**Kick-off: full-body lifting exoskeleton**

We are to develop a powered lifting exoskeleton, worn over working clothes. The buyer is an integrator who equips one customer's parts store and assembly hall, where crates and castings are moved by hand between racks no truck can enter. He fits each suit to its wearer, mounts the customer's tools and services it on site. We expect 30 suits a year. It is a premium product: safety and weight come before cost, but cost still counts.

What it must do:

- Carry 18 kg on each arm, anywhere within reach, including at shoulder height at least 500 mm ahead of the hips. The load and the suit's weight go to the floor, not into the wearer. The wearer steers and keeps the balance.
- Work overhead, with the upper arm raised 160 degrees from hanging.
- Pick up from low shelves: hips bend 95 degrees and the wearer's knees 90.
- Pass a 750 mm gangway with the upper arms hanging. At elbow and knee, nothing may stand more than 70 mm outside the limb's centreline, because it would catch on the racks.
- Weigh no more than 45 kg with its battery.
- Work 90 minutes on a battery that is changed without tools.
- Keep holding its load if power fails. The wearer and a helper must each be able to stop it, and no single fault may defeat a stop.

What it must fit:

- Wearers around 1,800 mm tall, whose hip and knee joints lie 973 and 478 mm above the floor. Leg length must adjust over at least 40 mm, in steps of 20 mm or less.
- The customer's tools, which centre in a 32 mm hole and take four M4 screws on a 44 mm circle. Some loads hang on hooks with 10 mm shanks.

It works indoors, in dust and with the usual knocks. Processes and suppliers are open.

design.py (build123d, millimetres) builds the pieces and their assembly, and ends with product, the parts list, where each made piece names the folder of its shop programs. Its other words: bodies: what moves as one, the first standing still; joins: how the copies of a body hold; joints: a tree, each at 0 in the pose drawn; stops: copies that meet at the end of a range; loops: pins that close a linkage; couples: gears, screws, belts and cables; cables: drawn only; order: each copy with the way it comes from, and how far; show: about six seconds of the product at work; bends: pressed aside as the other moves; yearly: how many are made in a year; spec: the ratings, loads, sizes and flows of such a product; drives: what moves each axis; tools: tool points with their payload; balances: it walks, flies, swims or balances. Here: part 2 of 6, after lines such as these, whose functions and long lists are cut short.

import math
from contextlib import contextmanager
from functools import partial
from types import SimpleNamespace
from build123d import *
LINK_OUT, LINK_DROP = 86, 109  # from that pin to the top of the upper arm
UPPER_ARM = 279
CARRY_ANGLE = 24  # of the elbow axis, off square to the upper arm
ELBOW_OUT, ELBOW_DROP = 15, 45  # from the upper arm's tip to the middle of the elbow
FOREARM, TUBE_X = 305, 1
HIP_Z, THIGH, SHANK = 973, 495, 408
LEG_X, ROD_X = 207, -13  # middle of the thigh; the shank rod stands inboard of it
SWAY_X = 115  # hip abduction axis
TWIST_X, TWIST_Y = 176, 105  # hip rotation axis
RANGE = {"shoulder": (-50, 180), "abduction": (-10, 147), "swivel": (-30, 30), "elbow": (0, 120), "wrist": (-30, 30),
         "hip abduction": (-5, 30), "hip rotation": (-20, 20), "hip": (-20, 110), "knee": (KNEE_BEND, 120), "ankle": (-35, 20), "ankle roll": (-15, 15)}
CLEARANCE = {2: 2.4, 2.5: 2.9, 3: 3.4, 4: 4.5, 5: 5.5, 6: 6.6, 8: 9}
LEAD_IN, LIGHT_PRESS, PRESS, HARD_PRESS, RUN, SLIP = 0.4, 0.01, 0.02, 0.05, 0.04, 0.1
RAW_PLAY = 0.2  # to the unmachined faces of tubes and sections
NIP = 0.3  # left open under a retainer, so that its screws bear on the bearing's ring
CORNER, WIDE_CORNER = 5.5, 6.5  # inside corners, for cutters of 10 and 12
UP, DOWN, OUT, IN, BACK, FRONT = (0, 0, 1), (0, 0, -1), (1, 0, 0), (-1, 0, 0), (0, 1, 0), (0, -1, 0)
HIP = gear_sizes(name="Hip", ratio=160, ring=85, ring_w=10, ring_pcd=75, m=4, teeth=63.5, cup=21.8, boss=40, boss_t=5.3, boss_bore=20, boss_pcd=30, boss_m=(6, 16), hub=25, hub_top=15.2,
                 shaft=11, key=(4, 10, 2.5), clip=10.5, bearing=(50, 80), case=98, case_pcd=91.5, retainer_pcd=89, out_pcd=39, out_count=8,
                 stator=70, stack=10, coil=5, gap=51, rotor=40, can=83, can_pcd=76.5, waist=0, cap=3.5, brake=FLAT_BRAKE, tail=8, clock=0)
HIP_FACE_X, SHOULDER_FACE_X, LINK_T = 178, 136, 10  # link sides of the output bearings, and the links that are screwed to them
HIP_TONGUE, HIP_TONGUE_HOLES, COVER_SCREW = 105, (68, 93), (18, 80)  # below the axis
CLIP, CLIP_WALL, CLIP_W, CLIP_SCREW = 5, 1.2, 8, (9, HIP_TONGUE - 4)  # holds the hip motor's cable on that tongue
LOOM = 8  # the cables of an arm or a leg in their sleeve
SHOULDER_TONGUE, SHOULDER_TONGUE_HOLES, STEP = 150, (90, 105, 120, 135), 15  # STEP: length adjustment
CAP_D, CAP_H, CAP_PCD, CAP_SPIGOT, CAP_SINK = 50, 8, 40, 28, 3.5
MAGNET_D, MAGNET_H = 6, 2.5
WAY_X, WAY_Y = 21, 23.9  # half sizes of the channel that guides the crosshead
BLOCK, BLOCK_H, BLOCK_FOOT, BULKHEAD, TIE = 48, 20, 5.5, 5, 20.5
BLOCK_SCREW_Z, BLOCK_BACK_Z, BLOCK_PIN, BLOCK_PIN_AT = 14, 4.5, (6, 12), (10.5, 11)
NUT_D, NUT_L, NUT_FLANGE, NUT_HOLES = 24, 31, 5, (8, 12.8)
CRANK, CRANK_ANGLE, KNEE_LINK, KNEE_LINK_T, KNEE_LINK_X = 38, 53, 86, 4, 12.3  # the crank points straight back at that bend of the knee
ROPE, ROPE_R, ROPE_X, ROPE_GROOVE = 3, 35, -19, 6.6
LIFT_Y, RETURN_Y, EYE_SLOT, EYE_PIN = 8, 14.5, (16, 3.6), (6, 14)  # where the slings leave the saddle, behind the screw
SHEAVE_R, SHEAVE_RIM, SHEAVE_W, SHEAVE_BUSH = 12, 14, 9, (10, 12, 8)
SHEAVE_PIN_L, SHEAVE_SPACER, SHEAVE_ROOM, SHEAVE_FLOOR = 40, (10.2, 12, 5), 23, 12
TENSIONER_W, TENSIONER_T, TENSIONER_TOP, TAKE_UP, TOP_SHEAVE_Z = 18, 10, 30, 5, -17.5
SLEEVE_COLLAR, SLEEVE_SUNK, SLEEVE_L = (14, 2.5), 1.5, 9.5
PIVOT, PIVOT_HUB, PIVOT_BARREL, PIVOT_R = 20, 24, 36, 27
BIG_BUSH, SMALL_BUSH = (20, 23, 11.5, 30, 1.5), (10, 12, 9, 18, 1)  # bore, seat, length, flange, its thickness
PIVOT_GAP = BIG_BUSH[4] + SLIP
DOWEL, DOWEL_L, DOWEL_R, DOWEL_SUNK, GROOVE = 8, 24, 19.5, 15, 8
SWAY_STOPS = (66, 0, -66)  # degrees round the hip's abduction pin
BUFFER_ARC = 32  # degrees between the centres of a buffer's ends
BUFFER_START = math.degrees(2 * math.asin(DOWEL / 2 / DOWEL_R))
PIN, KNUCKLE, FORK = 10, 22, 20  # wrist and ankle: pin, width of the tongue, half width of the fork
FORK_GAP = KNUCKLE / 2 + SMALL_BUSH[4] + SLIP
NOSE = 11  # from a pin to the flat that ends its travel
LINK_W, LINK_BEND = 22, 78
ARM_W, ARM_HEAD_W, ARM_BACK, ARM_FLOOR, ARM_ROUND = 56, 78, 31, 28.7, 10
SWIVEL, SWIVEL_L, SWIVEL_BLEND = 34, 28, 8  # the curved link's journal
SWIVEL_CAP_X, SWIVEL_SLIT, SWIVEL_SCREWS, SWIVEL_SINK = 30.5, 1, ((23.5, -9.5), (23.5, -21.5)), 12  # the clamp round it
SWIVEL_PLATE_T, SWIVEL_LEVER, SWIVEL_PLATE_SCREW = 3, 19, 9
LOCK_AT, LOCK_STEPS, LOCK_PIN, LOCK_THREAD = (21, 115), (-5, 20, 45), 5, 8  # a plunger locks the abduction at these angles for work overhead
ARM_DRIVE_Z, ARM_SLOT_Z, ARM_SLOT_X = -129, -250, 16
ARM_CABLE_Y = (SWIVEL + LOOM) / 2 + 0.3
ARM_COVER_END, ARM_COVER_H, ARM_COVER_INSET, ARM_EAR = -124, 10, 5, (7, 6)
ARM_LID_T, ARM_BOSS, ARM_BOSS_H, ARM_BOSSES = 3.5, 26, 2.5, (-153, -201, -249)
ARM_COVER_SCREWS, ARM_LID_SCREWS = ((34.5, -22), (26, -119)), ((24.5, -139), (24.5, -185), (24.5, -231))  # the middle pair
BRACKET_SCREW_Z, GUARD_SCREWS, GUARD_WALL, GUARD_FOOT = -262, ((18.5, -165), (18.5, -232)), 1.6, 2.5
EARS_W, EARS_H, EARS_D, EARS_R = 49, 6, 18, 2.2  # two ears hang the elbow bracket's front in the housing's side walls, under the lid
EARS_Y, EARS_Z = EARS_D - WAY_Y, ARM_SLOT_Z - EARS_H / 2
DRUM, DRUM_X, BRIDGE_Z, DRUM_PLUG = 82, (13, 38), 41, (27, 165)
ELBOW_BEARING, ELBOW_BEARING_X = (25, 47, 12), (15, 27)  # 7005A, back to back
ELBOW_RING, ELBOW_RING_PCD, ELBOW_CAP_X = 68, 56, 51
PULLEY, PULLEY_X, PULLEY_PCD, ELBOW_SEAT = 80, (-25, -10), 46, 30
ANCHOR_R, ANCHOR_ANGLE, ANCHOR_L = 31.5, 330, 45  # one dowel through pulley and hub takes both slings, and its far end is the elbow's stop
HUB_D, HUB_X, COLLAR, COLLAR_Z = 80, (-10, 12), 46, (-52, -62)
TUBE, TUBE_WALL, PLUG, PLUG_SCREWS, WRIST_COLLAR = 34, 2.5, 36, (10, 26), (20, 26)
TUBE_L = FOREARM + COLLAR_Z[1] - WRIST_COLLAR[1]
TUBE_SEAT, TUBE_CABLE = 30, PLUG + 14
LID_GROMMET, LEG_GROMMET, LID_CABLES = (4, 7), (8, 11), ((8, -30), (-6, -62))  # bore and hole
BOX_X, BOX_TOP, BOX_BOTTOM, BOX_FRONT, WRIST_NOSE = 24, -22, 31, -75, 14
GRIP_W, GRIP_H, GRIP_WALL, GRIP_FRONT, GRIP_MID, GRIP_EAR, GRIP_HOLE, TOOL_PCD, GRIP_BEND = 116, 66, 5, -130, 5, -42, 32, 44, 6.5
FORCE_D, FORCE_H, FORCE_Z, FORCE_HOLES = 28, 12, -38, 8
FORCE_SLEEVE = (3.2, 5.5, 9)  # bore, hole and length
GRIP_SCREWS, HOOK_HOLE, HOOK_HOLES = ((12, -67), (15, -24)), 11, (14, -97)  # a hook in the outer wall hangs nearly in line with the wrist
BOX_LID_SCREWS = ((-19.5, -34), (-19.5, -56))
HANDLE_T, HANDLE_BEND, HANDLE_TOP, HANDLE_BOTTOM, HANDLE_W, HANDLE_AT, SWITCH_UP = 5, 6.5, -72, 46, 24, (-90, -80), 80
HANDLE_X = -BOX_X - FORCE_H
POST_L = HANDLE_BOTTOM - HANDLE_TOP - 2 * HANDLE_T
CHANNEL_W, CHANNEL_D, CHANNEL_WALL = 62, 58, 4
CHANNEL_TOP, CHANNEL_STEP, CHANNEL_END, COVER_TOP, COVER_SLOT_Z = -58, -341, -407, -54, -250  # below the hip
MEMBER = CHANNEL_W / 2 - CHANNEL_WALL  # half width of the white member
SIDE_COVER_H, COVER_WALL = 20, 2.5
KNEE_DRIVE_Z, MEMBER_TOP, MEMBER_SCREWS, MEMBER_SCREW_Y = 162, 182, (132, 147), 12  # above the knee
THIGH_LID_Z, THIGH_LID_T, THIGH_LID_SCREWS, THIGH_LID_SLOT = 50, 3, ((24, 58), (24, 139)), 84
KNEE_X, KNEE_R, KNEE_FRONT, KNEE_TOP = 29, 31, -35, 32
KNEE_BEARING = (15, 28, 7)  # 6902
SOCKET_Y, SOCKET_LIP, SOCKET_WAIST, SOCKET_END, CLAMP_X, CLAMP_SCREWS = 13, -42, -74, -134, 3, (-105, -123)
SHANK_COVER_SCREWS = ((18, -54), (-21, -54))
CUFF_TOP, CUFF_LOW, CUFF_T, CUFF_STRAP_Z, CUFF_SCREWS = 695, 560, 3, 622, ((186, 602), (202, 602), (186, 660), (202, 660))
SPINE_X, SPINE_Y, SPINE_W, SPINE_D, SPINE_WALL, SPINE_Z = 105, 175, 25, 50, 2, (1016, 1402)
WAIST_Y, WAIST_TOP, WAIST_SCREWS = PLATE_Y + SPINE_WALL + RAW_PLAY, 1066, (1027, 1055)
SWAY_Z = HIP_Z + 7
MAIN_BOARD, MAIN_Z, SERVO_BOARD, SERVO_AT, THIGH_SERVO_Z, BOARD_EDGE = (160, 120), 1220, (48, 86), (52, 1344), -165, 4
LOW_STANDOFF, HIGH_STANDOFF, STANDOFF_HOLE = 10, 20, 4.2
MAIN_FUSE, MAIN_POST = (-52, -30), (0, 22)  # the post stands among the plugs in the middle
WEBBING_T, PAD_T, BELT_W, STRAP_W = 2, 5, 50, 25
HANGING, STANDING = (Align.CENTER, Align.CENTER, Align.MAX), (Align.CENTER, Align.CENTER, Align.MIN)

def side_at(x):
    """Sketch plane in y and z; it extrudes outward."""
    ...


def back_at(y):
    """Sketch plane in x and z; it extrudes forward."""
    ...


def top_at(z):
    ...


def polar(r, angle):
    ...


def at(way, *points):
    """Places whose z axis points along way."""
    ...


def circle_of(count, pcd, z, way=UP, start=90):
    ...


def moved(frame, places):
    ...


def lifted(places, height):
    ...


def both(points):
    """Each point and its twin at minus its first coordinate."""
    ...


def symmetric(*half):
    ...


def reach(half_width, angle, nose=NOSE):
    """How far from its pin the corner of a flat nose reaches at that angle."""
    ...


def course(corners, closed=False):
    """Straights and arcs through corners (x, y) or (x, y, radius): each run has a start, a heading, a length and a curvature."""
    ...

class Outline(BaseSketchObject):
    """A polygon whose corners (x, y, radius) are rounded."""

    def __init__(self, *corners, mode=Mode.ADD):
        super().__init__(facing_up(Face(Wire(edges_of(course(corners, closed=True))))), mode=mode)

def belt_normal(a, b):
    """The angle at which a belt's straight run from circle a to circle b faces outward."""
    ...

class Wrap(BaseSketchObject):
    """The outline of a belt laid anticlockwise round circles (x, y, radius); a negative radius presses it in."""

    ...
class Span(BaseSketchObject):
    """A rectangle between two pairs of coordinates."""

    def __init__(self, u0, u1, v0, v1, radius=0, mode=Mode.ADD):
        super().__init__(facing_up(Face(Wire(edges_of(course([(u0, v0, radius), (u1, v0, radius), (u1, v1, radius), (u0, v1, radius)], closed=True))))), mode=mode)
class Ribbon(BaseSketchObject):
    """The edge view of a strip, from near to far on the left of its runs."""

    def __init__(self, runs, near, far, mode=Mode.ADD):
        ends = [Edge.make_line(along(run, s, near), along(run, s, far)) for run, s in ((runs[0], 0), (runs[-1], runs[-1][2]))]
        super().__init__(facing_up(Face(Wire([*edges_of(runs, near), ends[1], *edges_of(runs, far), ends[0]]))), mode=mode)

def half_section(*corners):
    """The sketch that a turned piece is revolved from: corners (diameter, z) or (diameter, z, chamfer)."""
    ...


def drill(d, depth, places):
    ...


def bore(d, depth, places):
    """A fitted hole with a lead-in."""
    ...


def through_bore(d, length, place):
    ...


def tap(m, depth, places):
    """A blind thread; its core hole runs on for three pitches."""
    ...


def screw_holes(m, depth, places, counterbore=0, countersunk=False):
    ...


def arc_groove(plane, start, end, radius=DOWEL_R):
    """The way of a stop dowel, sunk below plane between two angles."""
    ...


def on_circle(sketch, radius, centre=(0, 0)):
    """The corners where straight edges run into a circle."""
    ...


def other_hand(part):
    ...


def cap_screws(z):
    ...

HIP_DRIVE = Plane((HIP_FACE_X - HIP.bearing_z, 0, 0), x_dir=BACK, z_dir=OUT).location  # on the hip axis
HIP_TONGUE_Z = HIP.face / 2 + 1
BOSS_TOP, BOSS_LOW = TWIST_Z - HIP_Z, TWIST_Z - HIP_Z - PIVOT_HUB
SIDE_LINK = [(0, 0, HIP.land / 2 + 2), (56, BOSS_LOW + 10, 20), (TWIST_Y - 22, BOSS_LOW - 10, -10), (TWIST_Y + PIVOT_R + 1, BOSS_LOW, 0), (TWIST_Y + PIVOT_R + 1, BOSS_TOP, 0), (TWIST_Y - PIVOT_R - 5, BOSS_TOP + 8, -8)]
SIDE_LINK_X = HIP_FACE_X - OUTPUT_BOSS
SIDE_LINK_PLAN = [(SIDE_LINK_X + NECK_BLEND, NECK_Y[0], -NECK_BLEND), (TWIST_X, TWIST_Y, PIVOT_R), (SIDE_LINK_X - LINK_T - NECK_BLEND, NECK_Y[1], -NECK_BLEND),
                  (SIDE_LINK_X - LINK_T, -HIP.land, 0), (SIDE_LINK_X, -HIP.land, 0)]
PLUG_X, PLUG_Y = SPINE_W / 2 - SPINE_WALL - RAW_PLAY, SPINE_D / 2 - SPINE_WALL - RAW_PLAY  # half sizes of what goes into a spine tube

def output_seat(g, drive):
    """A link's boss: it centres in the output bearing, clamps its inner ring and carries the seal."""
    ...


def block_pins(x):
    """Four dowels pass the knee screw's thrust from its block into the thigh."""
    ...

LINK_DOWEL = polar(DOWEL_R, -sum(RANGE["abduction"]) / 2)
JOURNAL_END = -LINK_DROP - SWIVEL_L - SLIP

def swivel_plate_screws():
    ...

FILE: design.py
def make_curved_link():
    def flare(half):  # the bar blends into the journal without a step
        return symmetric((half, 2 * SWIVEL_BLEND), (half, SWIVEL / 2 - half + 1, SWIVEL_BLEND), (SWIVEL / 2 + 1, 0), (SWIVEL / 2 + 1, -2 * SWIVEL_L))

    with BuildPart() as journal:
        revolve(half_section((0, JOURNAL_END + LINK_DROP), (SWIVEL, JOURNAL_END + LINK_DROP, LEAD_IN), (SWIVEL, 2 * SWIVEL_BLEND), (0, 2 * SWIVEL_BLEND)), Axis.Z)
        for plane, half in ((Plane.XZ, LINK_W / 2), (Plane.YZ, PIVOT_HUB / 2)):
            with BuildSketch(plane):
                Outline(*flare(half))
            extrude(amount=SWIVEL, both=True, mode=Mode.INTERSECT)
    with BuildPart() as link:
        with BuildSketch(back_at(PIVOT_HUB / 2)) as side:
            Ribbon(course([(0, 0), (LINK_OUT, 0, LINK_BEND), (LINK_OUT, -LINK_DROP)]), -LINK_W / 2, LINK_W / 2)
            Circle(PIVOT_R)
            fillet([v for v in side.vertices() if abs(math.hypot(v.X, v.Y) - PIVOT_R) < 1e-4 and v.X > 0 and abs(v.Y) > 1], 8)
        extrude(amount=PIVOT_HUB)
        with Locations((LINK_OUT, 0, -LINK_DROP)):
            add(journal.part)
        through_bore(PIVOT, PIVOT_HUB, *at(FRONT, (0, -PIVOT_HUB / 2, 0)))
        drill(DOWEL - PRESS, PIVOT_HUB, at(FRONT, (LINK_DOWEL[0], -PIVOT_HUB / 2, LINK_DOWEL[1])))
        drill(LOCK_PIN + SLIP, PIVOT_HUB, at(FRONT, *[(x, -PIVOT_HUB / 2, z) for x, z in (polar(LOCK_AT[0], LOCK_AT[1] - step) for step in LOCK_STEPS)]))
        tap(4, 9, moved(Pos(LINK_OUT, 0, JOURNAL_END), swivel_plate_screws()))
    return link.part


def make_swivel_plate():
    """Carries the arm while the swivel's clamp is slack. At each end of the setting one of its two slanted edges lies on the housing's floor."""
    edge = [tuple(Vector(s, WAY_Y).rotate(Axis.Z, -RANGE["swivel"][1]))[:2] for s in (SWIVEL_LEVER, SWIVEL_LEVER - 7)]
    with BuildPart() as plate:
        with BuildSketch():
            Outline(*symmetric((16, -13, 8), (*edge[0], 1.5), (*edge[1], 3), (8, 11, 3)))
        extrude(amount=SWIVEL_PLATE_T)
        screw_holes(4, SWIVEL_PLATE_T, swivel_plate_screws())
    return plate.part


ARM_HALF = [(ARM_HEAD_W / 2 - 2, 0, 20), (ARM_HEAD_W / 2, -32, 90), (ARM_W / 2 + 2, -113, 120), (ARM_W / 2, -143, 200), (ARM_W / 2, -UPPER_ARM, ARM_W / 2)]


def arm_screws(points, y):
    return at(FRONT, *[(x, y, z) for x, z in both(points)])


def crosshead_way(low, high):
    """Corners of the crosshead's channel and of the slot through the bulkhead over it, for x > 0."""
    return [(NUT_D / 2 + 1, high), (NUT_D / 2 + 1, high - BULKHEAD), (WAY_X, high - BULKHEAD, CORNER), low]


def bracket_screws(y):
    return at(BACK, *both([(SHEAVE_R, y, BRACKET_SCREW_Z)]))


def guard_screws(y):
    return at(BACK, *[(x, y, z) for x, z in both(GUARD_SCREWS)])


def make_upper_arm_housing():
    block_top, half, fork = ARM_DRIVE_Z + BLOCK_H, (BLOCK + SLIP) / 2, ARM_SLOT_Z + 8
    motor_room = [(35, -SWIVEL_L, CORNER), (27.5, block_top, CORNER), (half, block_top - 4)]
    with BuildPart() as housing:
        with BuildSketch(back_at(ARM_BACK)):
            Outline(*symmetric(*ARM_HALF))
        extrude(amount=ARM_BACK + WAY_Y)
        fillet(housing.faces().sort_by(Axis.Y)[-1].edges(), ARM_ROUND)
        with BuildSketch(back_at(WAY_Y)):
            Outline(*symmetric(*motor_room, (half, ARM_DRIVE_Z, CORNER), *crosshead_way((WAY_X, -UPPER_ARM - 9), ARM_DRIVE_Z)))
        extrude(amount=2 * WAY_Y, mode=Mode.SUBTRACT)
        with BuildSketch(back_at(ARM_FLOOR)):  # the motor's bed, and cable ways that join under the saddle
            Span(-ARM_SLOT_X, ARM_SLOT_X, fork, -SWIVEL_L, CORNER)
            Span(-5, 5, fork + 2 * CORNER + 2, block_top - 0.5, 2, mode=Mode.SUBTRACT)
            Span(-CORNER, CORNER, -UPPER_ARM - 9, fork + 1)
        extrude(amount=ARM_FLOOR + WAY_Y, mode=Mode.SUBTRACT)
        with BuildSketch(back_at(EARS_Y + 0.5)):  # notches, on whose lower flanks the elbow bracket's ears rest
            with Locations((0, EARS_Z + SLIP / 2)):
                RectangleRounded(EARS_W + 2 * SLIP, EARS_H + SLIP, EARS_R)
        extrude(amount=WAY_Y, mode=Mode.SUBTRACT)
        with BuildSketch(back_at(SWIVEL_SLIT / 2)):  # the swivel's cap lies here
            Span(-SWIVEL_CAP_X - 0.5, SWIVEL_CAP_X + 0.5, -SWIVEL_L - 8, 1)
        extrude(amount=ARM_BACK, mode=Mode.SUBTRACT)
        with BuildSketch():  # half of the journal's seat, and a notch that the arm's cable is laid into
            Circle(SWIVEL / 2)
            SlotCenterToCenter(2 * ARM_CABLE_Y, LOOM + 1, rotation=90)
        extrude(amount=-SWIVEL_L, mode=Mode.SUBTRACT)
        with BuildSketch(back_at(ARM_BACK)):  # the tensioner's window
            with Locations((0, ARM_DRIVE_Z + TOP_SHEAVE_Z)):
                RectangleRounded(TENSIONER_W + 2 * SLIP, 2 * SHEAVE_RIM + TAKE_UP + 2, CORNER)
        extrude(amount=ARM_BACK - WAY_Y, mode=Mode.SUBTRACT)
        tap(6, 14, arm_screws(SWIVEL_SCREWS, SWIVEL_SLIT / 2))
        tap(2.5, 8, arm_screws(ARM_COVER_SCREWS + ARM_LID_SCREWS, -WAY_Y))
        tap(2.5, 4.5, guard_screws(ARM_BACK))
        screw_holes(4, ARM_BACK - WAY_Y, at(BACK, (0, ARM_BACK, ARM_DRIVE_Z + BLOCK_BACK_Z)))
        drill(DOWEL + PRESS, ARM_BACK - WAY_Y, at(BACK, (0, ARM_BACK, ARM_DRIVE_Z + BLOCK_SCREW_Z)))
        drill(SHEAVE_BUSH[0], ARM_BACK - WAY_Y, bracket_screws(ARM_BACK))
        drill(SLEEVE_COLLAR[0] + 0.5, SLEEVE_SUNK, bracket_screws(ARM_BACK))
    return housing.part


def make_swivel_cap():
    """Four screws draw it onto the curved link's journal: the swivel is set to the wearer's build and then holds 200 N m."""
    with BuildPart() as clamp:
        with BuildSketch(back_at(-SWIVEL_SLIT / 2)):
            Outline(*symmetric(*ARM_HALF))
            Span(-SWIVEL_CAP_X, SWIVEL_CAP_X, -SWIVEL_L, 0, mode=Mode.INTERSECT)
        extrude(amount=WAY_Y - SWIVEL_SLIT / 2)
        drill(SWIVEL, SWIVEL_L, at(UP, (0, 0, 0)))
        screw_holes(6, WAY_Y, arm_screws(SWIVEL_SCREWS, -WAY_Y), counterbore=SWIVEL_SINK)
    return clamp.part


def make_upper_arm_lid():
    face = -WAY_Y - ARM_LID_T
    with BuildPart() as lid:
        with BuildSketch(back_at(-WAY_Y)):
            Outline(*symmetric(*ARM_HALF))
            Span(-ARM_HEAD_W, ARM_HEAD_W, ARM_COVER_END - 0.5, 1, mode=Mode.SUBTRACT)
        extrude(amount=ARM_LID_T)
        bosses = at(FRONT, *[(0, face, z) for z in ARM_BOSSES])
        with Locations(*bosses):
            Cylinder(ARM_BOSS / 2, ARM_BOSS_H, align=STANDING)
        drill(ARM_BOSS - 8, 1, lifted(bosses, ARM_BOSS_H))
        screw_holes(2.5, ARM_LID_T, arm_screws(ARM_LID_SCREWS, face), countersunk=True)
    return lid.part


def make_upper_arm_cover():
    """A flange that carries the lid's line on, and a raised field with four screw ears."""
    rim = [*ARM_HALF[:2], (*ARM_HALF[2][:2], 60), (ARM_W / 2 + 1.3, ARM_COVER_END, 0.5)]
    field = lambda inset: symmetric(*[(x - inset, min(max(z, ARM_COVER_END + inset - 3), 3 - inset), max(r - inset, 6)) for x, z, r in (*rim[:2], rim[3])])
    with BuildPart() as cover:
        with BuildSketch(back_at(-WAY_Y)):
            Outline(*field(ARM_COVER_INSET))
        extrude(amount=ARM_COVER_H)
        fillet(cover.faces().sort_by(Axis.Y)[0].edges(), 2.5)
        with BuildSketch(back_at(-WAY_Y)):
            Outline(*symmetric(*rim))
        extrude(amount=ARM_LID_T)
        with BuildSketch(back_at(-WAY_Y)):
            with Locations(*both([(x - 2.5, z) for x, z in ARM_COVER_SCREWS])):
                SlotCenterToCenter(5, ARM_EAR[0])
        extrude(amount=ARM_EAR[1])
        with BuildSketch(back_at(-WAY_Y)):
            Outline(*field(ARM_COVER_INSET + COVER_WALL))
        extrude(amount=ARM_COVER_H - 2, mode=Mode.SUBTRACT)
        screw_holes(2.5, ARM_COVER_H, arm_screws(ARM_COVER_SCREWS, -WAY_Y - ARM_COVER_H))
        drill(5.2, ARM_COVER_H - ARM_EAR[1], arm_screws(ARM_COVER_SCREWS, -WAY_Y - ARM_COVER_H))
    return cover.part


ELBOW = Pos(0, 0, -UPPER_ARM) * Rot(0, CARRY_ANGLE, 0) * Pos(ELBOW_OUT, 0, -ELBOW_DROP)  # in the upper arm
ELBOW_AXIS = Plane((0, 0, 0), x_dir=BACK, z_dir=OUT).location  # turned pieces of elbow and knee lie along x


def tangent_angle(point, side):
    """Where on the pulley a rope from that point of the upper arm lands: in front (1) or behind (-1)."""
    _, y, z = (ELBOW.inverse() * Pos(point)).position
    return math.degrees(math.atan2(z, y) + side * math.acos(ROPE_R / math.hypot(y, z)))


# The lifting sling runs down the arm to the pulley's plane. Its sheave stands askew there, in the plane of both runs
LIFT_CORNER = Vector(0, LIFT_Y, -UPPER_ARM - (ROPE_X + ELBOW_OUT) / math.sin(math.radians(CARRY_ANGLE)))
LIFT_WAY = ((ELBOW * Pos(ROPE_X, *polar(ROPE_R, tangent_angle(LIFT_CORNER, 1)))).position - LIFT_CORNER).normalized()
LIFT_BEND, LIFT_SIDE = LIFT_WAY.get_angle(Vector(DOWN)), Vector(LIFT_WAY.X, LIFT_WAY.Y).normalized()
LIFT_SHEAVE = Plane(LIFT_CORNER + (LIFT_SIDE + Vector(UP) * math.tan(math.radians(LIFT_BEND / 2))) * SHEAVE_R, x_dir=-LIFT_SIDE, z_dir=LIFT_SIDE.cross(Vector(UP))).location
LIFT_PIN = LIFT_SHEAVE * Pos(0, 0, -LIFT_SHEAVE.position.X / Plane(LIFT_SHEAVE).z_dir.X)
# The return sling runs up, over the tensioner's sheave, down the arm's back, and over a sheave on the inner bracket screw
TOP_SHEAVE, = at(OUT, (0, RETURN_Y + SHEAVE_R, TOP_SHEAVE_Z))
SLEEVE_TOP = SLEEVE_COLLAR[1] + SHEAVE_W + 4 * SLIP
RETURN_SHEAVE = bracket_screws(ARM_BACK - SLEEVE_SUNK + (SLEEVE_COLLAR[1] + SLEEVE_TOP) / 2)[1]


def make_sheave():
    half = [(SHEAVE_BUSH[1], SHEAVE_W / 2, 0.3), (2 * SHEAVE_RIM, SHEAVE_W / 2, 0.3), (2 * SHEAVE_RIM, ROPE_GROOVE / 2), (2 * SHEAVE_R - ROPE, ROPE_GROOVE / 2)]
    with BuildPart() as sheave:
        revolve(half_section(*half, *[(c[0], -c[1], *c[2:]) for c in reversed(half)]), Axis.Z)
    return sheave.part


def make_dowel_sleeve():
    """A hollow dowel round each bracket screw takes the slings' thrust. The inner one is the return sheave's axle too."""
    d, (collar, thick) = SHEAVE_BUSH[0] - PRESS, SLEEVE_COLLAR
    with BuildPart() as sleeve:
        revolve(half_section((6.2, -SLEEVE_L), (d, -SLEEVE_L, LEAD_IN), (d, 0), (collar, 0), (collar, thick), (d - PRESS, thick), (d - PRESS, SLEEVE_TOP, 0.3), (6.2, SLEEVE_TOP)), Axis.Z)
    return sleeve.part


JACK_L = 12
JACK_SCREW, = at(UP, (0, ARM_BACK + TENSIONER_T / 2, BLOCK_SCREW_Z + DOWEL / 2))


def make_tensioner():
    """A fork for the top sheave. Its set screw stands on a dowel in the bearing block, and draws both slings tight."""
    (_, y, z), back, eye = TOP_SHEAVE.position, ARM_BACK + TENSIONER_T, SHEAVE_BUSH[0] / 2 + 4
    with BuildPart() as fork:
        with BuildSketch(side_at(-TENSIONER_W / 2)):
            Outline((ARM_BACK, TENSIONER_TOP), (ARM_BACK, z + eye), (y - eye + 1, z + eye), (y - eye + 1, z - eye), (back, z - eye), (back, TENSIONER_TOP))
        extrude(amount=TENSIONER_W)
        with BuildSketch(back_at(back)):
            Span(-SHEAVE_W / 2 - 0.25, SHEAVE_W / 2 + 0.25, z - 2 * eye, z + SHEAVE_RIM + 2, 2.2)
            with Locations((0, BLOCK_SCREW_Z)):
                SlotCenterToCenter(TAKE_UP, DOWEL + 2 * SLIP, rotation=90)
            with Locations((0, BLOCK_BACK_Z + 1)):
                SlotCenterToCenter(TAKE_UP + 2, CLEARANCE[4], rotation=90)
        extrude(amount=back, mode=Mode.SUBTRACT)
        drill(SHEAVE_BUSH[0] - PRESS, TENSIONER_W, lifted([TOP_SHEAVE], TENSIONER_W / 2))
        drill(5, TENSIONER_TOP - BLOCK_SCREW_Z - 2, at(UP, (0, JACK_SCREW.position.Y, TENSIONER_TOP)))
    return fork.part


def make_left_rope_guard():
    """Covers the return sling and both its sheaves."""
    top, high = ARM_DRIVE_Z + BLOCK_BACK_Z - 6, SLEEVE_TOP - SLEEVE_SUNK + 1
    with BuildPart() as guard:
        with BuildSketch(back_at(ARM_BACK)):
            with Locations(*[(0, z) for _, z in GUARD_SCREWS]):
                SlotCenterToCenter(2 * GUARD_SCREWS[0][0], 7)
        extrude(amount=-GUARD_FOOT)
        for wall, mode in ((GUARD_WALL, Mode.ADD), (0, Mode.SUBTRACT)):
            with BuildSketch(back_at(ARM_BACK)):
                Span(-TENSIONER_W / 2 - 1 - wall, TENSIONER_W / 2 + 1 + wall, BRACKET_SCREW_Z + 9, top)
                with Locations((-SHEAVE_R, BRACKET_SCREW_Z)):
                    Circle(SHEAVE_RIM + 1 + wall)
                if not wall:  # the sling's way out
                    Span(-SHEAVE_R + 2, SHEAVE_R, -UPPER_ARM - 9, BRACKET_SCREW_Z + 9)
            extrude(amount=-high - wall, mode=mode)
        drill(13, high, bracket_screws(ARM_BACK + high + GUARD_WALL))
        screw_holes(2.5, GUARD_FOOT, guard_screws(ARM_BACK + GUARD_FOOT))
    return guard.part


def make_right_rope_guard():
    return other_hand(make_left_rope_guard())


GREASE_PLUG = Rot(DRUM_PLUG[1] - 90, 0, 0) * Pos(DRUM_PLUG[0], 0, DRUM / 2)  # between the two bearings
EAR_UNDERCUTS = [(ELBOW.inverse() * Pos(p)).position for p in both([(WAY_X - SLIP, EARS_Y, ARM_SLOT_Z - EARS_H - EARS_R)])]  # so that the ears bear flat


def make_left_elbow_bracket():
    half, sheave_x = WAY_X - SLIP, LIFT_SHEAVE.position.X
    tongue = lambda x, z: tuple((ELBOW.inverse() * Pos(x, 0, z)).position)[::2]
    inner = tongue(-half, ARM_SLOT_Z)
    heel = (inner[0] + (inner[1] - BRIDGE_Z) * math.tan(math.radians(CARRY_ANGLE)), BRIDGE_Z)
    with BuildPart() as bracket:
        with BuildSketch(back_at(DRUM)):
            Outline((DRUM_X[0], -DRUM), (DRUM_X[1], -DRUM), (DRUM_X[1], BRIDGE_Z + 5, 6), (*tongue(half, -UPPER_ARM), 6.5), tongue(half, ARM_SLOT_Z), inner, heel, (DRUM_X[0], BRIDGE_Z))
        extrude(amount=2 * DRUM)
        with BuildSketch(side_at(-DRUM)) as side:
            Circle(DRUM / 2)
            Span(SLIP - WAY_Y, WAY_Y, 0, 2 * DRUM)
            fillet(on_circle(side, DRUM / 2), 6.5)
        extrude(amount=2 * DRUM, mode=Mode.INTERSECT)
        with BuildSketch(back_at(EARS_Y)):
            with Locations(tongue(0, EARS_Z)):
                RectangleRounded(EARS_W, EARS_H, EARS_R, rotation=CARRY_ANGLE)
        extrude(amount=EARS_D - SLIP)
        with BuildSketch(back_at(EARS_Y)):
            with Locations(*[(x, z) for x, _, z in EAR_UNDERCUTS]):
                Circle(EARS_R)
        extrude(amount=EARS_D, mode=Mode.SUBTRACT)
        with BuildSketch(back_at(SHEAVE_FLOOR)):  # room for the lifting sheave
            Outline(*[tongue(sheave_x + x, z) for x, z in symmetric((SHEAVE_ROOM / 2, ARM_SLOT_Z + 1), (SHEAVE_ROOM / 2, -UPPER_ARM - 9))])
        extrude(amount=DRUM, mode=Mode.SUBTRACT)
        drill(SHEAVE_BUSH[0] - PRESS, 3 * WAY_X, lifted([ELBOW.inverse() * LIFT_PIN], 1.5 * WAY_X))
        arc_groove(Plane((DRUM_X[0], 0, 0), x_dir=BACK, z_dir=IN), *(end - ANCHOR_ANGLE for end in RANGE["elbow"]), ANCHOR_R)
        drill(4, (DRUM - ELBOW_BEARING[1]) / 2 + 1, [GREASE_PLUG])
        bore(ELBOW_BEARING[1], DRUM_X[1] - ELBOW_BEARING_X[0], at(OUT, (DRUM_X[1], 0, 0)))
        drill(ELBOW_BEARING[1] - 6, DRUM_X[1] - DRUM_X[0], at(OUT, (DRUM_X[1], 0, 0)))
        tap(4, 9, moved(ELBOW_AXIS, circle_of(4, ELBOW_RING_PCD, DRUM_X[1], start=45)))
        drill(10, 19, moved(ELBOW_AXIS, circle_of(4, ELBOW_RING_PCD + 8, DRUM_X[0], DOWN, start=0)[:3]))  # lightening
        screws = moved(ELBOW.inverse(), bracket_screws(WAY_Y))
        tap(6, 14, screws[:1])
        drill(6, WAY_Y - SHEAVE_FLOOR, screws[1:])
        drill(SHEAVE_BUSH[0], 4.5, screws)
    return bracket.part


def make_right_elbow_bracket():
    return other_hand(make_left_elbow_bracket())


def pulley_screws(z):
    return circle_of(4, PULLEY_PCD, z, DOWN, start=45)


ELBOW_NUT_X = ELBOW_BEARING_X[1] + ELBOW_BEARING[2]
PULLEY_PLACE, ANCHOR = ELBOW_AXIS * Rot(0, 0, ANCHOR_ANGLE + 90), Pos(0, -ANCHOR_R, 0)


def make_pulley_shaft_blank():
    (low, high), journal, top = PULLEY_X, ELBOW_BEARING[0], ELBOW_CAP_X - 1
    near, far, root, seat = ROPE_X - ROPE_GROOVE / 2, ROPE_X + ROPE_GROOVE / 2, 2 * ROPE_R - ROPE, ELBOW_SEAT - RUN
    with BuildPart() as blank:
        revolve(half_section((0, 24), (16, 24), (16, low, 1), (PULLEY, low, 0.5), (PULLEY, near), (root, near), (root, far), (PULLEY, far), (PULLEY, far + 2, 0.5), (PULLEY_PCD + 12, far + 2), (PULLEY_PCD + 12, high), (seat, high),
                             (seat, ELBOW_BEARING_X[0], LEAD_IN), (journal, ELBOW_BEARING_X[0]), (journal, top - 3.5, 1), (12, top - 3.5), (12, top, 0.5), (0, top)), Axis.Z)  # M25 x 1.5 at its end
        drill(MAGNET_D + 0.05, MAGNET_H, at(UP, (0, 0, top)))
    return blank.part


def make_pulley_shaft():
    (low, high), near, root = PULLEY_X, ROPE_X - ROPE_GROOVE / 2, ROPE_R - ROPE / 2 + SLIP
    flat = ANCHOR_R - DOWEL / 2 - ROPE - 2 * SLIP
    lean = math.asin((flat - SHEAVE_R) / (root - SHEAVE_R))
    flank = lambda y: ((root + y * math.sin(lean)) / math.cos(lean), y)
    with BuildPart() as shaft:
        add(make_pulley_shaft_blank())
        with BuildSketch(top_at(near)):  # the drum runs round into a flat, where the slings are looped over the dowel
            Span(-PULLEY, PULLEY, -PULLEY, flat)
            Outline(*symmetric((*flank(-flat), SHEAVE_R), flank(PULLEY / 2)), mode=Mode.SUBTRACT)
        extrude(amount=high - near, mode=Mode.SUBTRACT)
        screw_holes(5, high - low, pulley_screws(low), counterbore=5)
        drill(DOWEL + PRESS, near - low, lifted([ANCHOR], near))
    return shaft.part


def make_elbow_ring():
    low, pilot, room = DRUM_X[1] + NIP, ELBOW_BEARING[1] + SLIP, ELBOW_BEARING[1] - 2.5
    with BuildPart() as ring:
        revolve(half_section((pilot, low, 0.3), (ELBOW_RING, low, 0.5), (ELBOW_RING, ELBOW_CAP_X, 1.5), (CAP_SPIGOT + SLIP, ELBOW_CAP_X, 0.3), (CAP_SPIGOT + SLIP, ELBOW_CAP_X - 4.5), (room, ELBOW_CAP_X - 4.5),
                             (room, ELBOW_NUT_X), (pilot, ELBOW_NUT_X)), Axis.Z)
        screw_holes(4, ELBOW_CAP_X - low, circle_of(4, ELBOW_RING_PCD, ELBOW_CAP_X, start=45), counterbore=4.5)
        drill(3, 4.5, cap_screws(ELBOW_CAP_X))
    return ring.part


def plug_screws(end, way, radius):
    """Two screws on the underside of the forearm tube, counted from one end of it."""
    return at(BACK, *[(0, radius, end + way * s) for s in PLUG_SCREWS])


def tube_plug(end, way):
    radius = (TUBE_SEAT - SLIP) / 2
    with Locations(*at((0, 0, way), (0, 0, end))):
        Cylinder(radius, PLUG, align=STANDING)
    drill(13, PLUG, at((0, 0, way), (0, 0, end + way * PLUG)))
    drill(5, radius - 4, plug_screws(end, way, radius))


def make_forearm_hub():
    neck, (low, high) = COLLAR / 2, (x - TUBE_X for x in HUB_X)
    with BuildPart() as hub:
        with BuildSketch(side_at(low)) as side:
            Circle(HUB_D / 2)
            Span(-neck, neck, COLLAR_Z[0], 0)
            fillet(on_circle(side, HUB_D / 2), 6.5)
        extrude(amount=high - low)
        with Locations((0, 0, COLLAR_Z[0])):
            Cylinder(COLLAR / 2, COLLAR_Z[0] - COLLAR_Z[1], align=HANGING)
        tube_plug(COLLAR_Z[1], -1)
        through_bore(ELBOW_SEAT, high - low, *at(IN, (low, 0, 0)))
        drill(5, high - low, moved(PULLEY_PLACE, pulley_screws(low)))
        drill(DOWEL - PRESS, high - low, lifted([PULLEY_PLACE * ANCHOR], high))
        drill(17, high - low, moved(PULLEY_PLACE, circle_of(4, 54, high, start=0)[:3]))  # lightening
    return hub.part


def make_forearm_tube():
    with BuildPart() as tube:
        with BuildSketch():
            Circle(TUBE / 2)
            Circle(TUBE / 2 - TUBE_WALL, mode=Mode.SUBTRACT)
        extrude(amount=TUBE_L)
        bore(TUBE_SEAT, PLUG + 2, at(DOWN, (0, 0, 0)) + at(UP, (0, 0, TUBE_L)))
        screw_holes(5, TUBE / 2, plug_screws(0, 1, TUBE / 2) + plug_screws(TUBE_L, -1, TUBE / 2))
        drill(9, TUBE / 2, at(BACK, (0, TUBE / 2, TUBE_CABLE), (0, TUBE / 2, TUBE_L - TUBE_CABLE)))
    return tube.part


def make_wrist_end():
    with BuildPart() as end:
        with BuildSketch(top_at(-NOSE)):
            Rectangle(2 * WRIST_NOSE, KNUCKLE)
        extrude(amount=NOSE + WRIST_COLLAR[0])
        with Locations((0, 0, WRIST_COLLAR[0])):
            Cylinder(TUBE / 2 + 2, WRIST_COLLAR[1] - WRIST_COLLAR[0], align=STANDING)
        tube_plug(WRIST_COLLAR[1], 1)
        through_bore(SMALL_BUSH[1], KNUCKLE, *at(BACK, (0, KNUCKLE / 2, 0)))
    return end.part


# ================================================================ grip
BOX_REAR = -reach(WRIST_NOSE, RANGE["wrist"][1])
BOX_ROOM = (-15, BOX_X - 4, BOX_FRONT + 4, BOX_REAR - 5)


def grip_screws(x):
    return at(IN, *[(x, GRIP_MID + y, z) for y, z in both(GRIP_SCREWS)])


FORCE_SEAT, = at(IN, (-BOX_X, GRIP_MID, FORCE_Z))


def force_screws(z):
    return circle_of(2, 2 * FORCE_HOLES, z)


def handle_screws(z):
    return circle_of(2, 2 * FORCE_HOLES, z, start=0)


def box_lid_screws(y):
    return at(BACK, *[(x, y, z) for x, z in BOX_LID_SCREWS])


def make_left_sensor_box():
    ear = 15
    with BuildPart() as box:
        with BuildSketch(top_at(BOX_FRONT)):
            Outline((-BOX_X, BOX_BOTTOM), (-BOX_X, BOX_TOP + 8, 3), (-ear - 1, BOX_TOP, 3), (BOX_X, BOX_TOP, 4), (BOX_X, BOX_BOTTOM))
        extrude(amount=BOX_REAR - BOX_FRONT)
        for y in (FORK, -FORK_GAP):
            with BuildSketch(back_at(y)):
                Outline(*symmetric((ear, BOX_REAR), (ear, ear, ear)))
            extrude(amount=FORK - FORK_GAP)
        bore(PIN, 2 * FORK, at(FRONT, (0, -FORK, 0)))
        with BuildSketch(back_at(BOX_BOTTOM)):
            Span(*BOX_ROOM, CORNER)
        extrude(amount=BOX_BOTTOM - BOX_TOP - 5, mode=Mode.SUBTRACT)
        with BuildSketch(back_at(BOX_TOP + 1.5)):  # two grooves in the top
            with Locations((5, -42), (5, -58)):
                SlotOverall(20, 5)
        extrude(amount=1.5, mode=Mode.SUBTRACT)
        tap(4, 6, grip_screws(-BOX_X))
        drill(3, 9, moved(FORCE_SEAT, force_screws(0)))
        drill(*FORCE_SLEEVE[1:], [FORCE_SEAT])  # the force sensor's cable
        tap(3, 6, box_lid_screws(BOX_BOTTOM))
    return box.part


def make_right_sensor_box():
    return other_hand(make_left_sensor_box())


def make_box_lid():
    with BuildPart() as lid:
        with BuildSketch(back_at(1)):
            Span(-BOX_X, BOX_X, BOX_FRONT, BOX_REAR, 2)
        extrude(amount=2)
        screw_holes(3, 2, box_lid_screws(1))
        drill(LID_GROMMET[1], 2, at(BACK, *[(x, 1, z) for x, z in LID_CABLES]))
    return lid.part


GRIP_X = -BOX_X - GRIP_W / 2


def make_grip_frame():
    """Open frame that takes the load; drawn about the middle of its height."""
    outer, inner, bend = -BOX_X, -BOX_X - GRIP_W, GRIP_BEND + GRIP_WALL
    with BuildPart() as frame:
        with BuildSketch(back_at(GRIP_H / 2)):
            Ribbon(course([(outer, BOX_REAR), (outer, GRIP_FRONT, bend), (inner, GRIP_FRONT, bend), (inner, GRIP_EAR)]), -GRIP_WALL, 0)
        extrude(amount=GRIP_H)
        for x, end, radius in ((inner, GRIP_EAR, 24), (outer - GRIP_WALL, BOX_REAR, 8)):  # the ends of both walls are rounded
            with BuildSketch(side_at(x)):
                Span(-GRIP_H, GRIP_H, end - radius, end + 1)
                Span(-GRIP_H / 2, GRIP_H / 2, GRIP_FRONT, end, radius, mode=Mode.SUBTRACT)
            extrude(amount=GRIP_WALL, mode=Mode.SUBTRACT)
        drill(GRIP_HOLE, GRIP_WALL, at(DOWN, (GRIP_X, 0, GRIP_FRONT)) + at(IN, (inner, 0, GRIP_EAR - 28)))
        drill(FORCE_D + 2, GRIP_WALL, at(OUT, (outer, 0, FORCE_Z)))
        drill(HOOK_HOLE, GRIP_WALL, at(OUT, *[(outer, y, z) for y, z in both([HOOK_HOLES])]))
        drill(4, GRIP_WALL, moved(Pos(GRIP_X, 0, 0), circle_of(4, TOOL_PCD, GRIP_FRONT, DOWN, start=45)))  # M4, for a hook or tool
        screw_holes(4, GRIP_WALL, moved(Pos(0, -GRIP_MID, 0), grip_screws(outer - GRIP_WALL)))
    return frame.part

HANDLE_RUNS = course([(HANDLE_AT[0] - HANDLE_W / 2, HANDLE_TOP), (HANDLE_X, HANDLE_TOP, HANDLE_BEND + HANDLE_T), (HANDLE_X, HANDLE_BOTTOM, HANDLE_BEND + HANDLE_T), (HANDLE_AT[0] - HANDLE_W / 2, HANDLE_BOTTOM)])
HANDLE_LEG = [(-42, HANDLE_AT[1]), (-42, HANDLE_AT[1] + HANDLE_W / 2 + 2), (GRIP_MID - 15, FORCE_Z + 9, 6), (GRIP_MID + 15, FORCE_Z + 9, 6), (GRIP_MID + 15, FORCE_Z - 14, 6), (-2, HANDLE_AT[1] + HANDLE_W / 2 + 12, 6), (-2, HANDLE_AT[1])]


def post_screws():
    return at(FRONT, (HANDLE_AT[0], HANDLE_TOP, HANDLE_AT[1])) + at(BACK, (HANDLE_AT[0], HANDLE_BOTTOM, HANDLE_AT[1]))


def make_left_handle_bracket():
    x, z = HANDLE_AT
    with BuildPart() as bracket:
        with BuildSketch(top_at(z - HANDLE_W / 2)):
            Ribbon(HANDLE_RUNS, 0, HANDLE_T)
        extrude(amount=HANDLE_W)
        with BuildSketch(back_at(HANDLE_BOTTOM)):
            Span(x - HANDLE_W / 2, HANDLE_X + HANDLE_W, z - HANDLE_W / 2, z + HANDLE_W / 2, HANDLE_W / 2)
        extrude(amount=HANDLE_BOTTOM - HANDLE_TOP, mode=Mode.INTERSECT)
        with BuildSketch(side_at(HANDLE_X - HANDLE_T)):  # the leg that reaches back to the force sensor
            Outline(*HANDLE_LEG)
        extrude(amount=HANDLE_T)
        screw_holes(4, HANDLE_T, moved(FORCE_SEAT, handle_screws(FORCE_H + HANDLE_T)) + post_screws())
    return bracket.part


def make_right_handle_bracket():
    return other_hand(make_left_handle_bracket())


SWITCH_SEAT = Plane((0, -10, SWITCH_UP), x_dir=OUT, z_dir=FRONT).location


def make_handle_post():
    with BuildPart() as post:
        for z, wide, deep in ((0, 22, 23), (POST_L * 0.25, 25, 28), (POST_L * 0.6, 26, 29), (POST_L, 23, 23)):
            with BuildSketch(top_at(z)):
                Ellipse(wide / 2, deep / 2)
        loft()
        drill(20, 6, lifted([SWITCH_SEAT], 6))
        drill(16.2, 17, [SWITCH_SEAT])
        drill(3.4, 14, at(DOWN, (0, 0, 0)) + at(UP, (0, 0, POST_L)))
        drill(4.5, SWITCH_UP - 12, at(UP, (0, 6, SWITCH_UP)))  # the switch's cable goes down and out at the back
        drill(6, 12, at(BACK, (0, 16, 15)))
    return post.part


# ================================================================ hips
SWAY_Y = WAIST_Y - PIVOT_GAP  # rear face of the rear link
BUFFER_END = BUFFER_START + BUFFER_ARC
HIP_CLIP = Pos(TWIST_X, TWIST_Y) * Rot(0, 0, belt_normal(*SIDE_LINK_PLAN[:2])) * at(OUT, (PIVOT_R, -29, -28))[0] * Rot(0, 0, -90)  # holds the leg's cable on the side link's flare


def sway_dowels(y):
    """Three stops share the 90 N m of a loaded step; the last dowel presses the buffer."""
    return at(BACK, *[(x, y, z) for x, z in (polar(DOWEL_R, angle) for angle in (*SWAY_STOPS, 180))])


def make_waist_bar():
    top, (inward, outward) = SPINE_Z[0] - SWAY_Z - 7, RANGE["hip abduction"]
    with BuildPart() as bar:
        with BuildSketch(back_at(WAIST_Y + PIVOT_BARREL)):
            Outline(*symmetric((SWAY_X - 42, -10, 20), (SWAY_X - 18, -PIVOT_R, 20), (SWAY_X + PIVOT_R, -PIVOT_R, PIVOT_R), (SWAY_X + PIVOT_R, top, 14), (SPINE_X + PLUG_X, top, 6.5), (SPINE_X + PLUG_X, WAIST_TOP - SWAY_Z, 2),
                               (SPINE_X - PLUG_X, WAIST_TOP - SWAY_Z, 2), (SPINE_X - PLUG_X, top, 6.5)))
            for x0, x1 in ((3, 84), (-84, -3)):
                Span(x0, x1, -5, top - 5, 8, mode=Mode.SUBTRACT)
        extrude(amount=PIVOT_BARREL)
        for side in (1, -1):
            with BuildSketch(back_at(WAIST_Y + 2 * PLUG_Y)):  # the plugs fill the depth of the spine tubes
                Span(side * (SPINE_X - PLUG_X), side * (SPINE_X + PLUG_X), top + 6.5, WAIST_TOP - SWAY_Z, 2)
            extrude(amount=2 * PLUG_Y - PIVOT_BARREL)
            through_bore(BIG_BUSH[1], PIVOT_BARREL, *at(FRONT, (side * SWAY_X, WAIST_Y, 0)))
            face = Plane((side * SWAY_X, WAIST_Y, 0), x_dir=OUT, z_dir=FRONT)
            for start, end in (*[(stop + inward, stop + outward) for stop in SWAY_STOPS], (180 - BUFFER_END, 180 + outward + 2)):
                arc_groove(face, *((start, end) if side > 0 else (180 - end, 180 - start)))
        drill(15, WAIST_TOP - SWAY_Z - top, at(UP, *both([(SPINE_X, SPINE_Y, WAIST_TOP - SWAY_Z)])))  # lightening
        for way, y in ((FRONT, WAIST_Y), (BACK, WAIST_Y + 2 * PLUG_Y)):
            tap(6, 10, at(way, *both([(SPINE_X, y, z - SWAY_Z) for z in WAIST_SCREWS])))
    return bar.part


def make_rear_hip_link():
    x, y, half = TWIST_X - SWAY_X, TWIST_Y - SWAY_Y, PIVOT_BARREL / 2
    with BuildPart() as link:
        with BuildSketch(top_at(-PIVOT_R)):
            Wrap((-PIVOT_R - 1, 0, 0), (-PIVOT_R - 1, -PIVOT_HUB, 0), (24, -PIVOT_HUB - 8, -8), (x, y, PIVOT_R), (32, -20, 20))
        extrude(amount=2 * PIVOT_R)
        with BuildSketch(back_at(0)) as rear:
            Circle(PIVOT_R)
            Span(0, x + 2 * PIVOT_R, -half, half)
            fillet(on_circle(rear, PIVOT_R), 6.5)
        extrude(amount=PIVOT_R - y + 1, mode=Mode.INTERSECT)
        through_bore(PIVOT, PIVOT_HUB, *at(BACK, (0, 0, 0)))
        drill(DOWEL - PRESS, DOWEL_SUNK + 2, sway_dowels(0))
        through_bore(BIG_BUSH[1], PIVOT_BARREL, *at(UP, (x, y, half)))
        drill(DOWEL - PRESS, PIVOT_BARREL, at(UP, (x, y + DOWEL_R, half), (x, y - DOWEL_R, half)))
    return link.part


def make_left_side_hip_link():
    g, top, inside = HIP, BOSS_TOP, SIDE_LINK_X - LINK_T
    with BuildPart() as link:
        with BuildSketch(side_at(inside - PIVOT_R)):
            Wrap(*SIDE_LINK)
        extrude(amount=3 * PIVOT_R)
        with BuildSketch(top_at(-2 * g.land)):
            Wrap(*SIDE_LINK_PLAN)
        extrude(amount=4 * g.land, mode=Mode.INTERSECT)
        output_seat(g, HIP_DRIVE)
        through_bore(PIVOT, PIVOT_HUB, *at(UP, (TWIST_X, TWIST_Y, top)))
        face = Plane((TWIST_X, TWIST_Y, top))
        arc_groove(face, -90 + RANGE["hip rotation"][0], -90 + RANGE["hip rotation"][1])
        arc_groove(face, 90 - BUFFER_END, 90 + BUFFER_END)
        tap(3, 7, [HIP_CLIP])
    return link.part


def make_right_side_hip_link():
    return other_hand(make_left_side_hip_link())


# ================================================================ thigh; the channel and its cover are drawn from the hip, the white member from the knee
def board_holes(size, z=0):
    return at(UP, *both([(size[0] / 2 - BOARD_EDGE, y * (size[1] / 2 - BOARD_EDGE), z) for y in (1, -1)]), *[(*MAIN_POST, z)] * (size == MAIN_BOARD))


THIGH_SERVO = Plane((-MEMBER, 0, THIGH_SERVO_Z), x_dir=BACK, z_dir=OUT).location
LEG_CABLE_Z = (THIGH_SERVO_Z + 50, THIGH_SERVO_Z - 58)  # holes in the rear flange


def tongue_screws(way):
    return at(way, *[(HIP_DRIVE.position.X + HIP_TONGUE_Z - LEG_X, way[1] * CHANNEL_W / 2, -h) for h in HIP_TONGUE_HOLES])


def member_screws(x, rows):
    return at(IN, *[(x, y, z) for y in (MEMBER_SCREW_Y, -MEMBER_SCREW_Y) for z in rows])


def cuff_screws(y):
    return at(FRONT, *[(x, y, z) for x, z in CUFF_SCREWS])


CUFF_ANCHOR = (LEG_X - 17, 15)  # the strap's end on the rear flange, and its screws above and below its middle


def cuff_anchor_screws(y):
    return at(BACK, *[(CUFF_ANCHOR[0], y, CUFF_STRAP_Z + side * CUFF_ANCHOR[1]) for side in (1, -1)])


THIGH_CLIP = at(BACK, (-CLIP_SCREW[0] + 8, CHANNEL_W / 2, LEG_CABLE_Z[0] - 50))[0] * Rot(0, 0, -90)  # grips the leg's cable below its grommet


def leg_cable_holes():
    return at(BACK, *[(8, CHANNEL_W / 2, z) for z in LEG_CABLE_Z])


def make_left_thigh_channel():
    web, half, tab = -MEMBER - CHANNEL_WALL, CHANNEL_W / 2, CUFF_STRAP_Z - HIP_Z - BELT_W / 2 - 2
    with BuildPart() as channel:
        with BuildSketch(top_at(CHANNEL_END)):
            Span(web, web + CHANNEL_D, -half, half)
            Span(-MEMBER, web + CHANNEL_D, -MEMBER, MEMBER, mode=Mode.SUBTRACT)
        extrude(amount=CHANNEL_TOP - CHANNEL_END)
        with BuildSketch(back_at(half)):  # the rear flange ends higher, but for a tab under the cuff's strap; two slots let finished cables into their grommets
            Outline((web, CHANNEL_END), (MEMBER, CHANNEL_END), (MEMBER, CHANNEL_STEP), (-3, CHANNEL_STEP, WIDE_CORNER), (-3, tab, 4), (web, tab))
            for z in LEG_CABLE_Z:
                Span(8, MEMBER, z - LOOM / 2, z + LOOM / 2)
        extrude(amount=CHANNEL_WALL, mode=Mode.SUBTRACT)
        screw_holes(6, CHANNEL_WALL, tongue_screws(FRONT) + tongue_screws(BACK))
        screw_holes(5, CHANNEL_WALL, member_screws(web, [MEMBER_SCREWS[0] - THIGH + STEP * k for k in range(-1, 3)]))
        drill(STANDOFF_HOLE, CHANNEL_WALL, moved(THIGH_SERVO, board_holes(SERVO_BOARD)))
        drill(4, CHANNEL_WALL, moved(Pos(-LEG_X, 0, -HIP_Z), cuff_screws(-half) + cuff_anchor_screws(half)))
        drill(3, CHANNEL_WALL, [THIGH_CLIP])
        drill(LEG_GROMMET[1], CHANNEL_WALL, leg_cable_holes())
    return channel.part


def make_right_thigh_channel():
    return other_hand(make_left_thigh_channel())


COVER_SEAT, SLOT_SEAT = MEMBER + 4, MEMBER + 6  # where the side cover's upper screws bear, and its lower one


def cover_screws(x):
    return at(OUT, *[(x, y, -COVER_SCREW[1]) for y in (COVER_SCREW[0], -COVER_SCREW[0])])


def make_thigh_cover():
    half, top, bolt = CHANNEL_W / 2, COVER_TOP, KNEE_DRIVE_Z + BLOCK_SCREW_Z - THIGH
    rows = ((CHANNEL_STEP, 7), (CHANNEL_STEP + 45, 13), (top - 110, SIDE_COVER_H), (top, SIDE_COVER_H))  # height, bulge

    def slot(x, width):  # sunken, so that the member can be set higher or lower under its screw
        with BuildSketch(side_at(x)) as outline:
            with Locations((0, bolt)):
                SlotCenterToCenter(2 * STEP, width, rotation=90)
        extrude(outline.sketch, amount=2 * SIDE_COVER_H, mode=Mode.SUBTRACT)

    with BuildPart() as cover:
        for inset, mode in ((0, Mode.ADD), (COVER_WALL, Mode.SUBTRACT)):
            with BuildPart(mode=mode):
                for k, (z, bulge) in enumerate(rows):
                    with BuildSketch(top_at(z + inset * ((k == 0) - (k == len(rows) - 1)))):
                        x, y, radius = MEMBER + bulge - inset, half - inset, bulge * 0.7 - inset
                        Outline((MEMBER - inset, -y), (x, -y, radius), (x, y, radius), (MEMBER - inset, y))
                loft(ruled=True)
                if inset:
                    slot(MEMBER - inset, 8.5 + 2 * inset)
        slot(SLOT_SEAT, 8.5)
        slot(MEMBER, CLEARANCE[4])
        foot = HIP_DRIVE.position.X - LEG_X
        with Locations(*cover_screws(foot)):
            Cylinder(6.5, MEMBER + SIDE_COVER_H - 1 - foot, align=STANDING)
        screw_holes(4, 40, cover_screws(foot + 40), counterbore=foot + 40 - COVER_SEAT)
        with BuildSketch(side_at(MEMBER)):  # vents over the servo boards
            with Locations((0, THIGH_SERVO_Z - 15)):
                with GridLocations(0, 11, 1, 5):
                    SlotOverall(34, 3.5)
            with Locations((0, COVER_SLOT_Z)):  # and one over the knee's motor
                SlotCenterToCenter(2 * STEP, CLEARANCE[4], rotation=90)
        extrude(amount=2 * SIDE_COVER_H, mode=Mode.SUBTRACT)
        with BuildSketch(top_at(top)):  # cables of the hip's motor and sensor
            Span(MEMBER + 6, MEMBER + SIDE_COVER_H + 1, -7, 7, 2)
        extrude(amount=-12, mode=Mode.SUBTRACT)
    return cover.part


def thigh_lid_screws(y):
    return at(BACK, *[(x, y, z) for x, z in both(THIGH_LID_SCREWS)])


def make_lower_thigh():
    face, half = RAW_PLAY - MEMBER, (BLOCK + SLIP) / 2
    with BuildPart() as member:
        with BuildSketch(side_at(-KNEE_X)) as side:
            Outline((0, -KNEE_R), (KNEE_FRONT, -KNEE_R, 8), (KNEE_FRONT, KNEE_TOP - 3, 9), (face, KNEE_TOP + 5, 8), (face, MEMBER_TOP), (WAY_Y, MEMBER_TOP), (WAY_Y, 0))
            Circle(KNEE_R)
            fillet([v for v in on_circle(side, KNEE_R) if v.Y > 0], 6.5)
        extrude(amount=2 * KNEE_X)
        with BuildSketch(back_at(2 * KNEE_R)):
            Outline(*symmetric((KNEE_X, -KNEE_R), (KNEE_X, KNEE_TOP), (MEMBER, KNEE_TOP + 5, 8), (MEMBER, MEMBER_TOP)))
        extrude(amount=4 * KNEE_R, mode=Mode.INTERSECT)
        with BuildSketch(back_at(KNEE_R)):
            Outline(*symmetric((half, MEMBER_TOP + 1), (half, KNEE_DRIVE_Z, CORNER), *crosshead_way((WAY_X, -KNEE_R - 1), KNEE_DRIVE_Z)))
        extrude(amount=KNEE_R + WAY_Y, mode=Mode.SUBTRACT)
        for top, depth in ((KNEE_TOP + 2, MEMBER - 0.5), (KNEE_TOP - 5, -KNEE_FRONT - 3.5)):  # the hollow behind the knee guard, ahead of the crank and its links
            with BuildSketch(back_at(0)):
                Span(-WAY_X, WAY_X, -KNEE_R - 9, top, WIDE_CORNER)
            extrude(amount=depth, mode=Mode.SUBTRACT)
        with BuildSketch(back_at(0)):  # grease slot in the knee guard
            SlotOverall(15, 4.5, rotation=90)
        extrude(amount=-KNEE_FRONT, mode=Mode.SUBTRACT)
        through_bore(KNEE_BEARING[1], 2 * KNEE_X, *at(OUT, (KNEE_X, 0, 0)))
        for turn in (Rot(), Rot(0, 0, 180)):
            drill(3, KNEE_X - WAY_X, moved(turn * ELBOW_AXIS, cap_screws(KNEE_X)))
            drill(5, MEMBER - WAY_X, moved(turn, member_screws(-MEMBER, MEMBER_SCREWS)))
            screw_holes(4, MEMBER - half, moved(turn, at(OUT, (MEMBER, 0, KNEE_DRIVE_Z + BLOCK_SCREW_Z))), countersunk=True)
        drill(BLOCK_PIN[0] + LIGHT_PRESS, MEMBER - half, moved(Pos(0, 0, KNEE_DRIVE_Z), block_pins(MEMBER)))
        tap(2.5, 8, thigh_lid_screws(WAY_Y))
    return member.part


def make_thigh_lid():
    with BuildPart() as lid:
        with BuildSketch():
            Span(-MEMBER, MEMBER, THIGH_LID_Z, MEMBER_TOP, 2)
            with Locations(*both([(KNEE_LINK_X + KNEE_LINK_T / 2, THIGH_LID_Z)])):  # the links swing out as the knee folds
                SlotOverall(2 * (THIGH_LID_SLOT - THIGH_LID_Z), KNEE_LINK_T + 1.5, rotation=90, mode=Mode.SUBTRACT)
        extrude(amount=THIGH_LID_T)
        screw_holes(2.5, THIGH_LID_T, at(UP, *[(x, z, THIGH_LID_T) for x, z in both(THIGH_LID_SCREWS)]), countersunk=True)
        screw_holes(4, THIGH_LID_T, at(UP, (0, KNEE_DRIVE_Z + BLOCK_BACK_Z, THIGH_LID_T)), countersunk=True)
    return lid.part


KNEE_SHAFT = WAY_X + KNEE_BEARING[2]


def make_knee_shaft():
    """Not magnetic, so that it leaves the sensor's magnet its field."""
    d = KNEE_BEARING[0] + LIGHT_PRESS
    with BuildPart() as shaft:
        revolve(half_section((0, -KNEE_SHAFT), (d, -KNEE_SHAFT, 0.5), (d, KNEE_SHAFT, 0.5), (0, KNEE_SHAFT)), Axis.Z)
        drill(MAGNET_D + 0.05, MAGNET_H, at(UP, (0, 0, KNEE_SHAFT)))
    return shaft.part


# ================================================================ shank, drawn from the knee
CRANK_AT = polar(CRANK, -CRANK_ANGLE)
SOCKET_INNER, SLIT_FLOOR = ROD_X - 15, ROD_X + 8
SOCKET_FRONT = [(SOCKET_INNER, SOCKET_LIP), (SOCKET_INNER, SOCKET_END, 5), (CLAMP_X + 6, SOCKET_END, 4), (CLAMP_X + 6, SOCKET_WAIST - 18, 8), (KNEE_X, SOCKET_WAIST, 8), (KNEE_X, SOCKET_LIP)]


def clamp_screws(y, way=FRONT):
    return at(way, *[(CLAMP_X, y, z) for z in CLAMP_SCREWS])


def shank_cover_screws(y):
    return at(FRONT, *[(x, y, z) for x, z in SHANK_COVER_SCREWS])
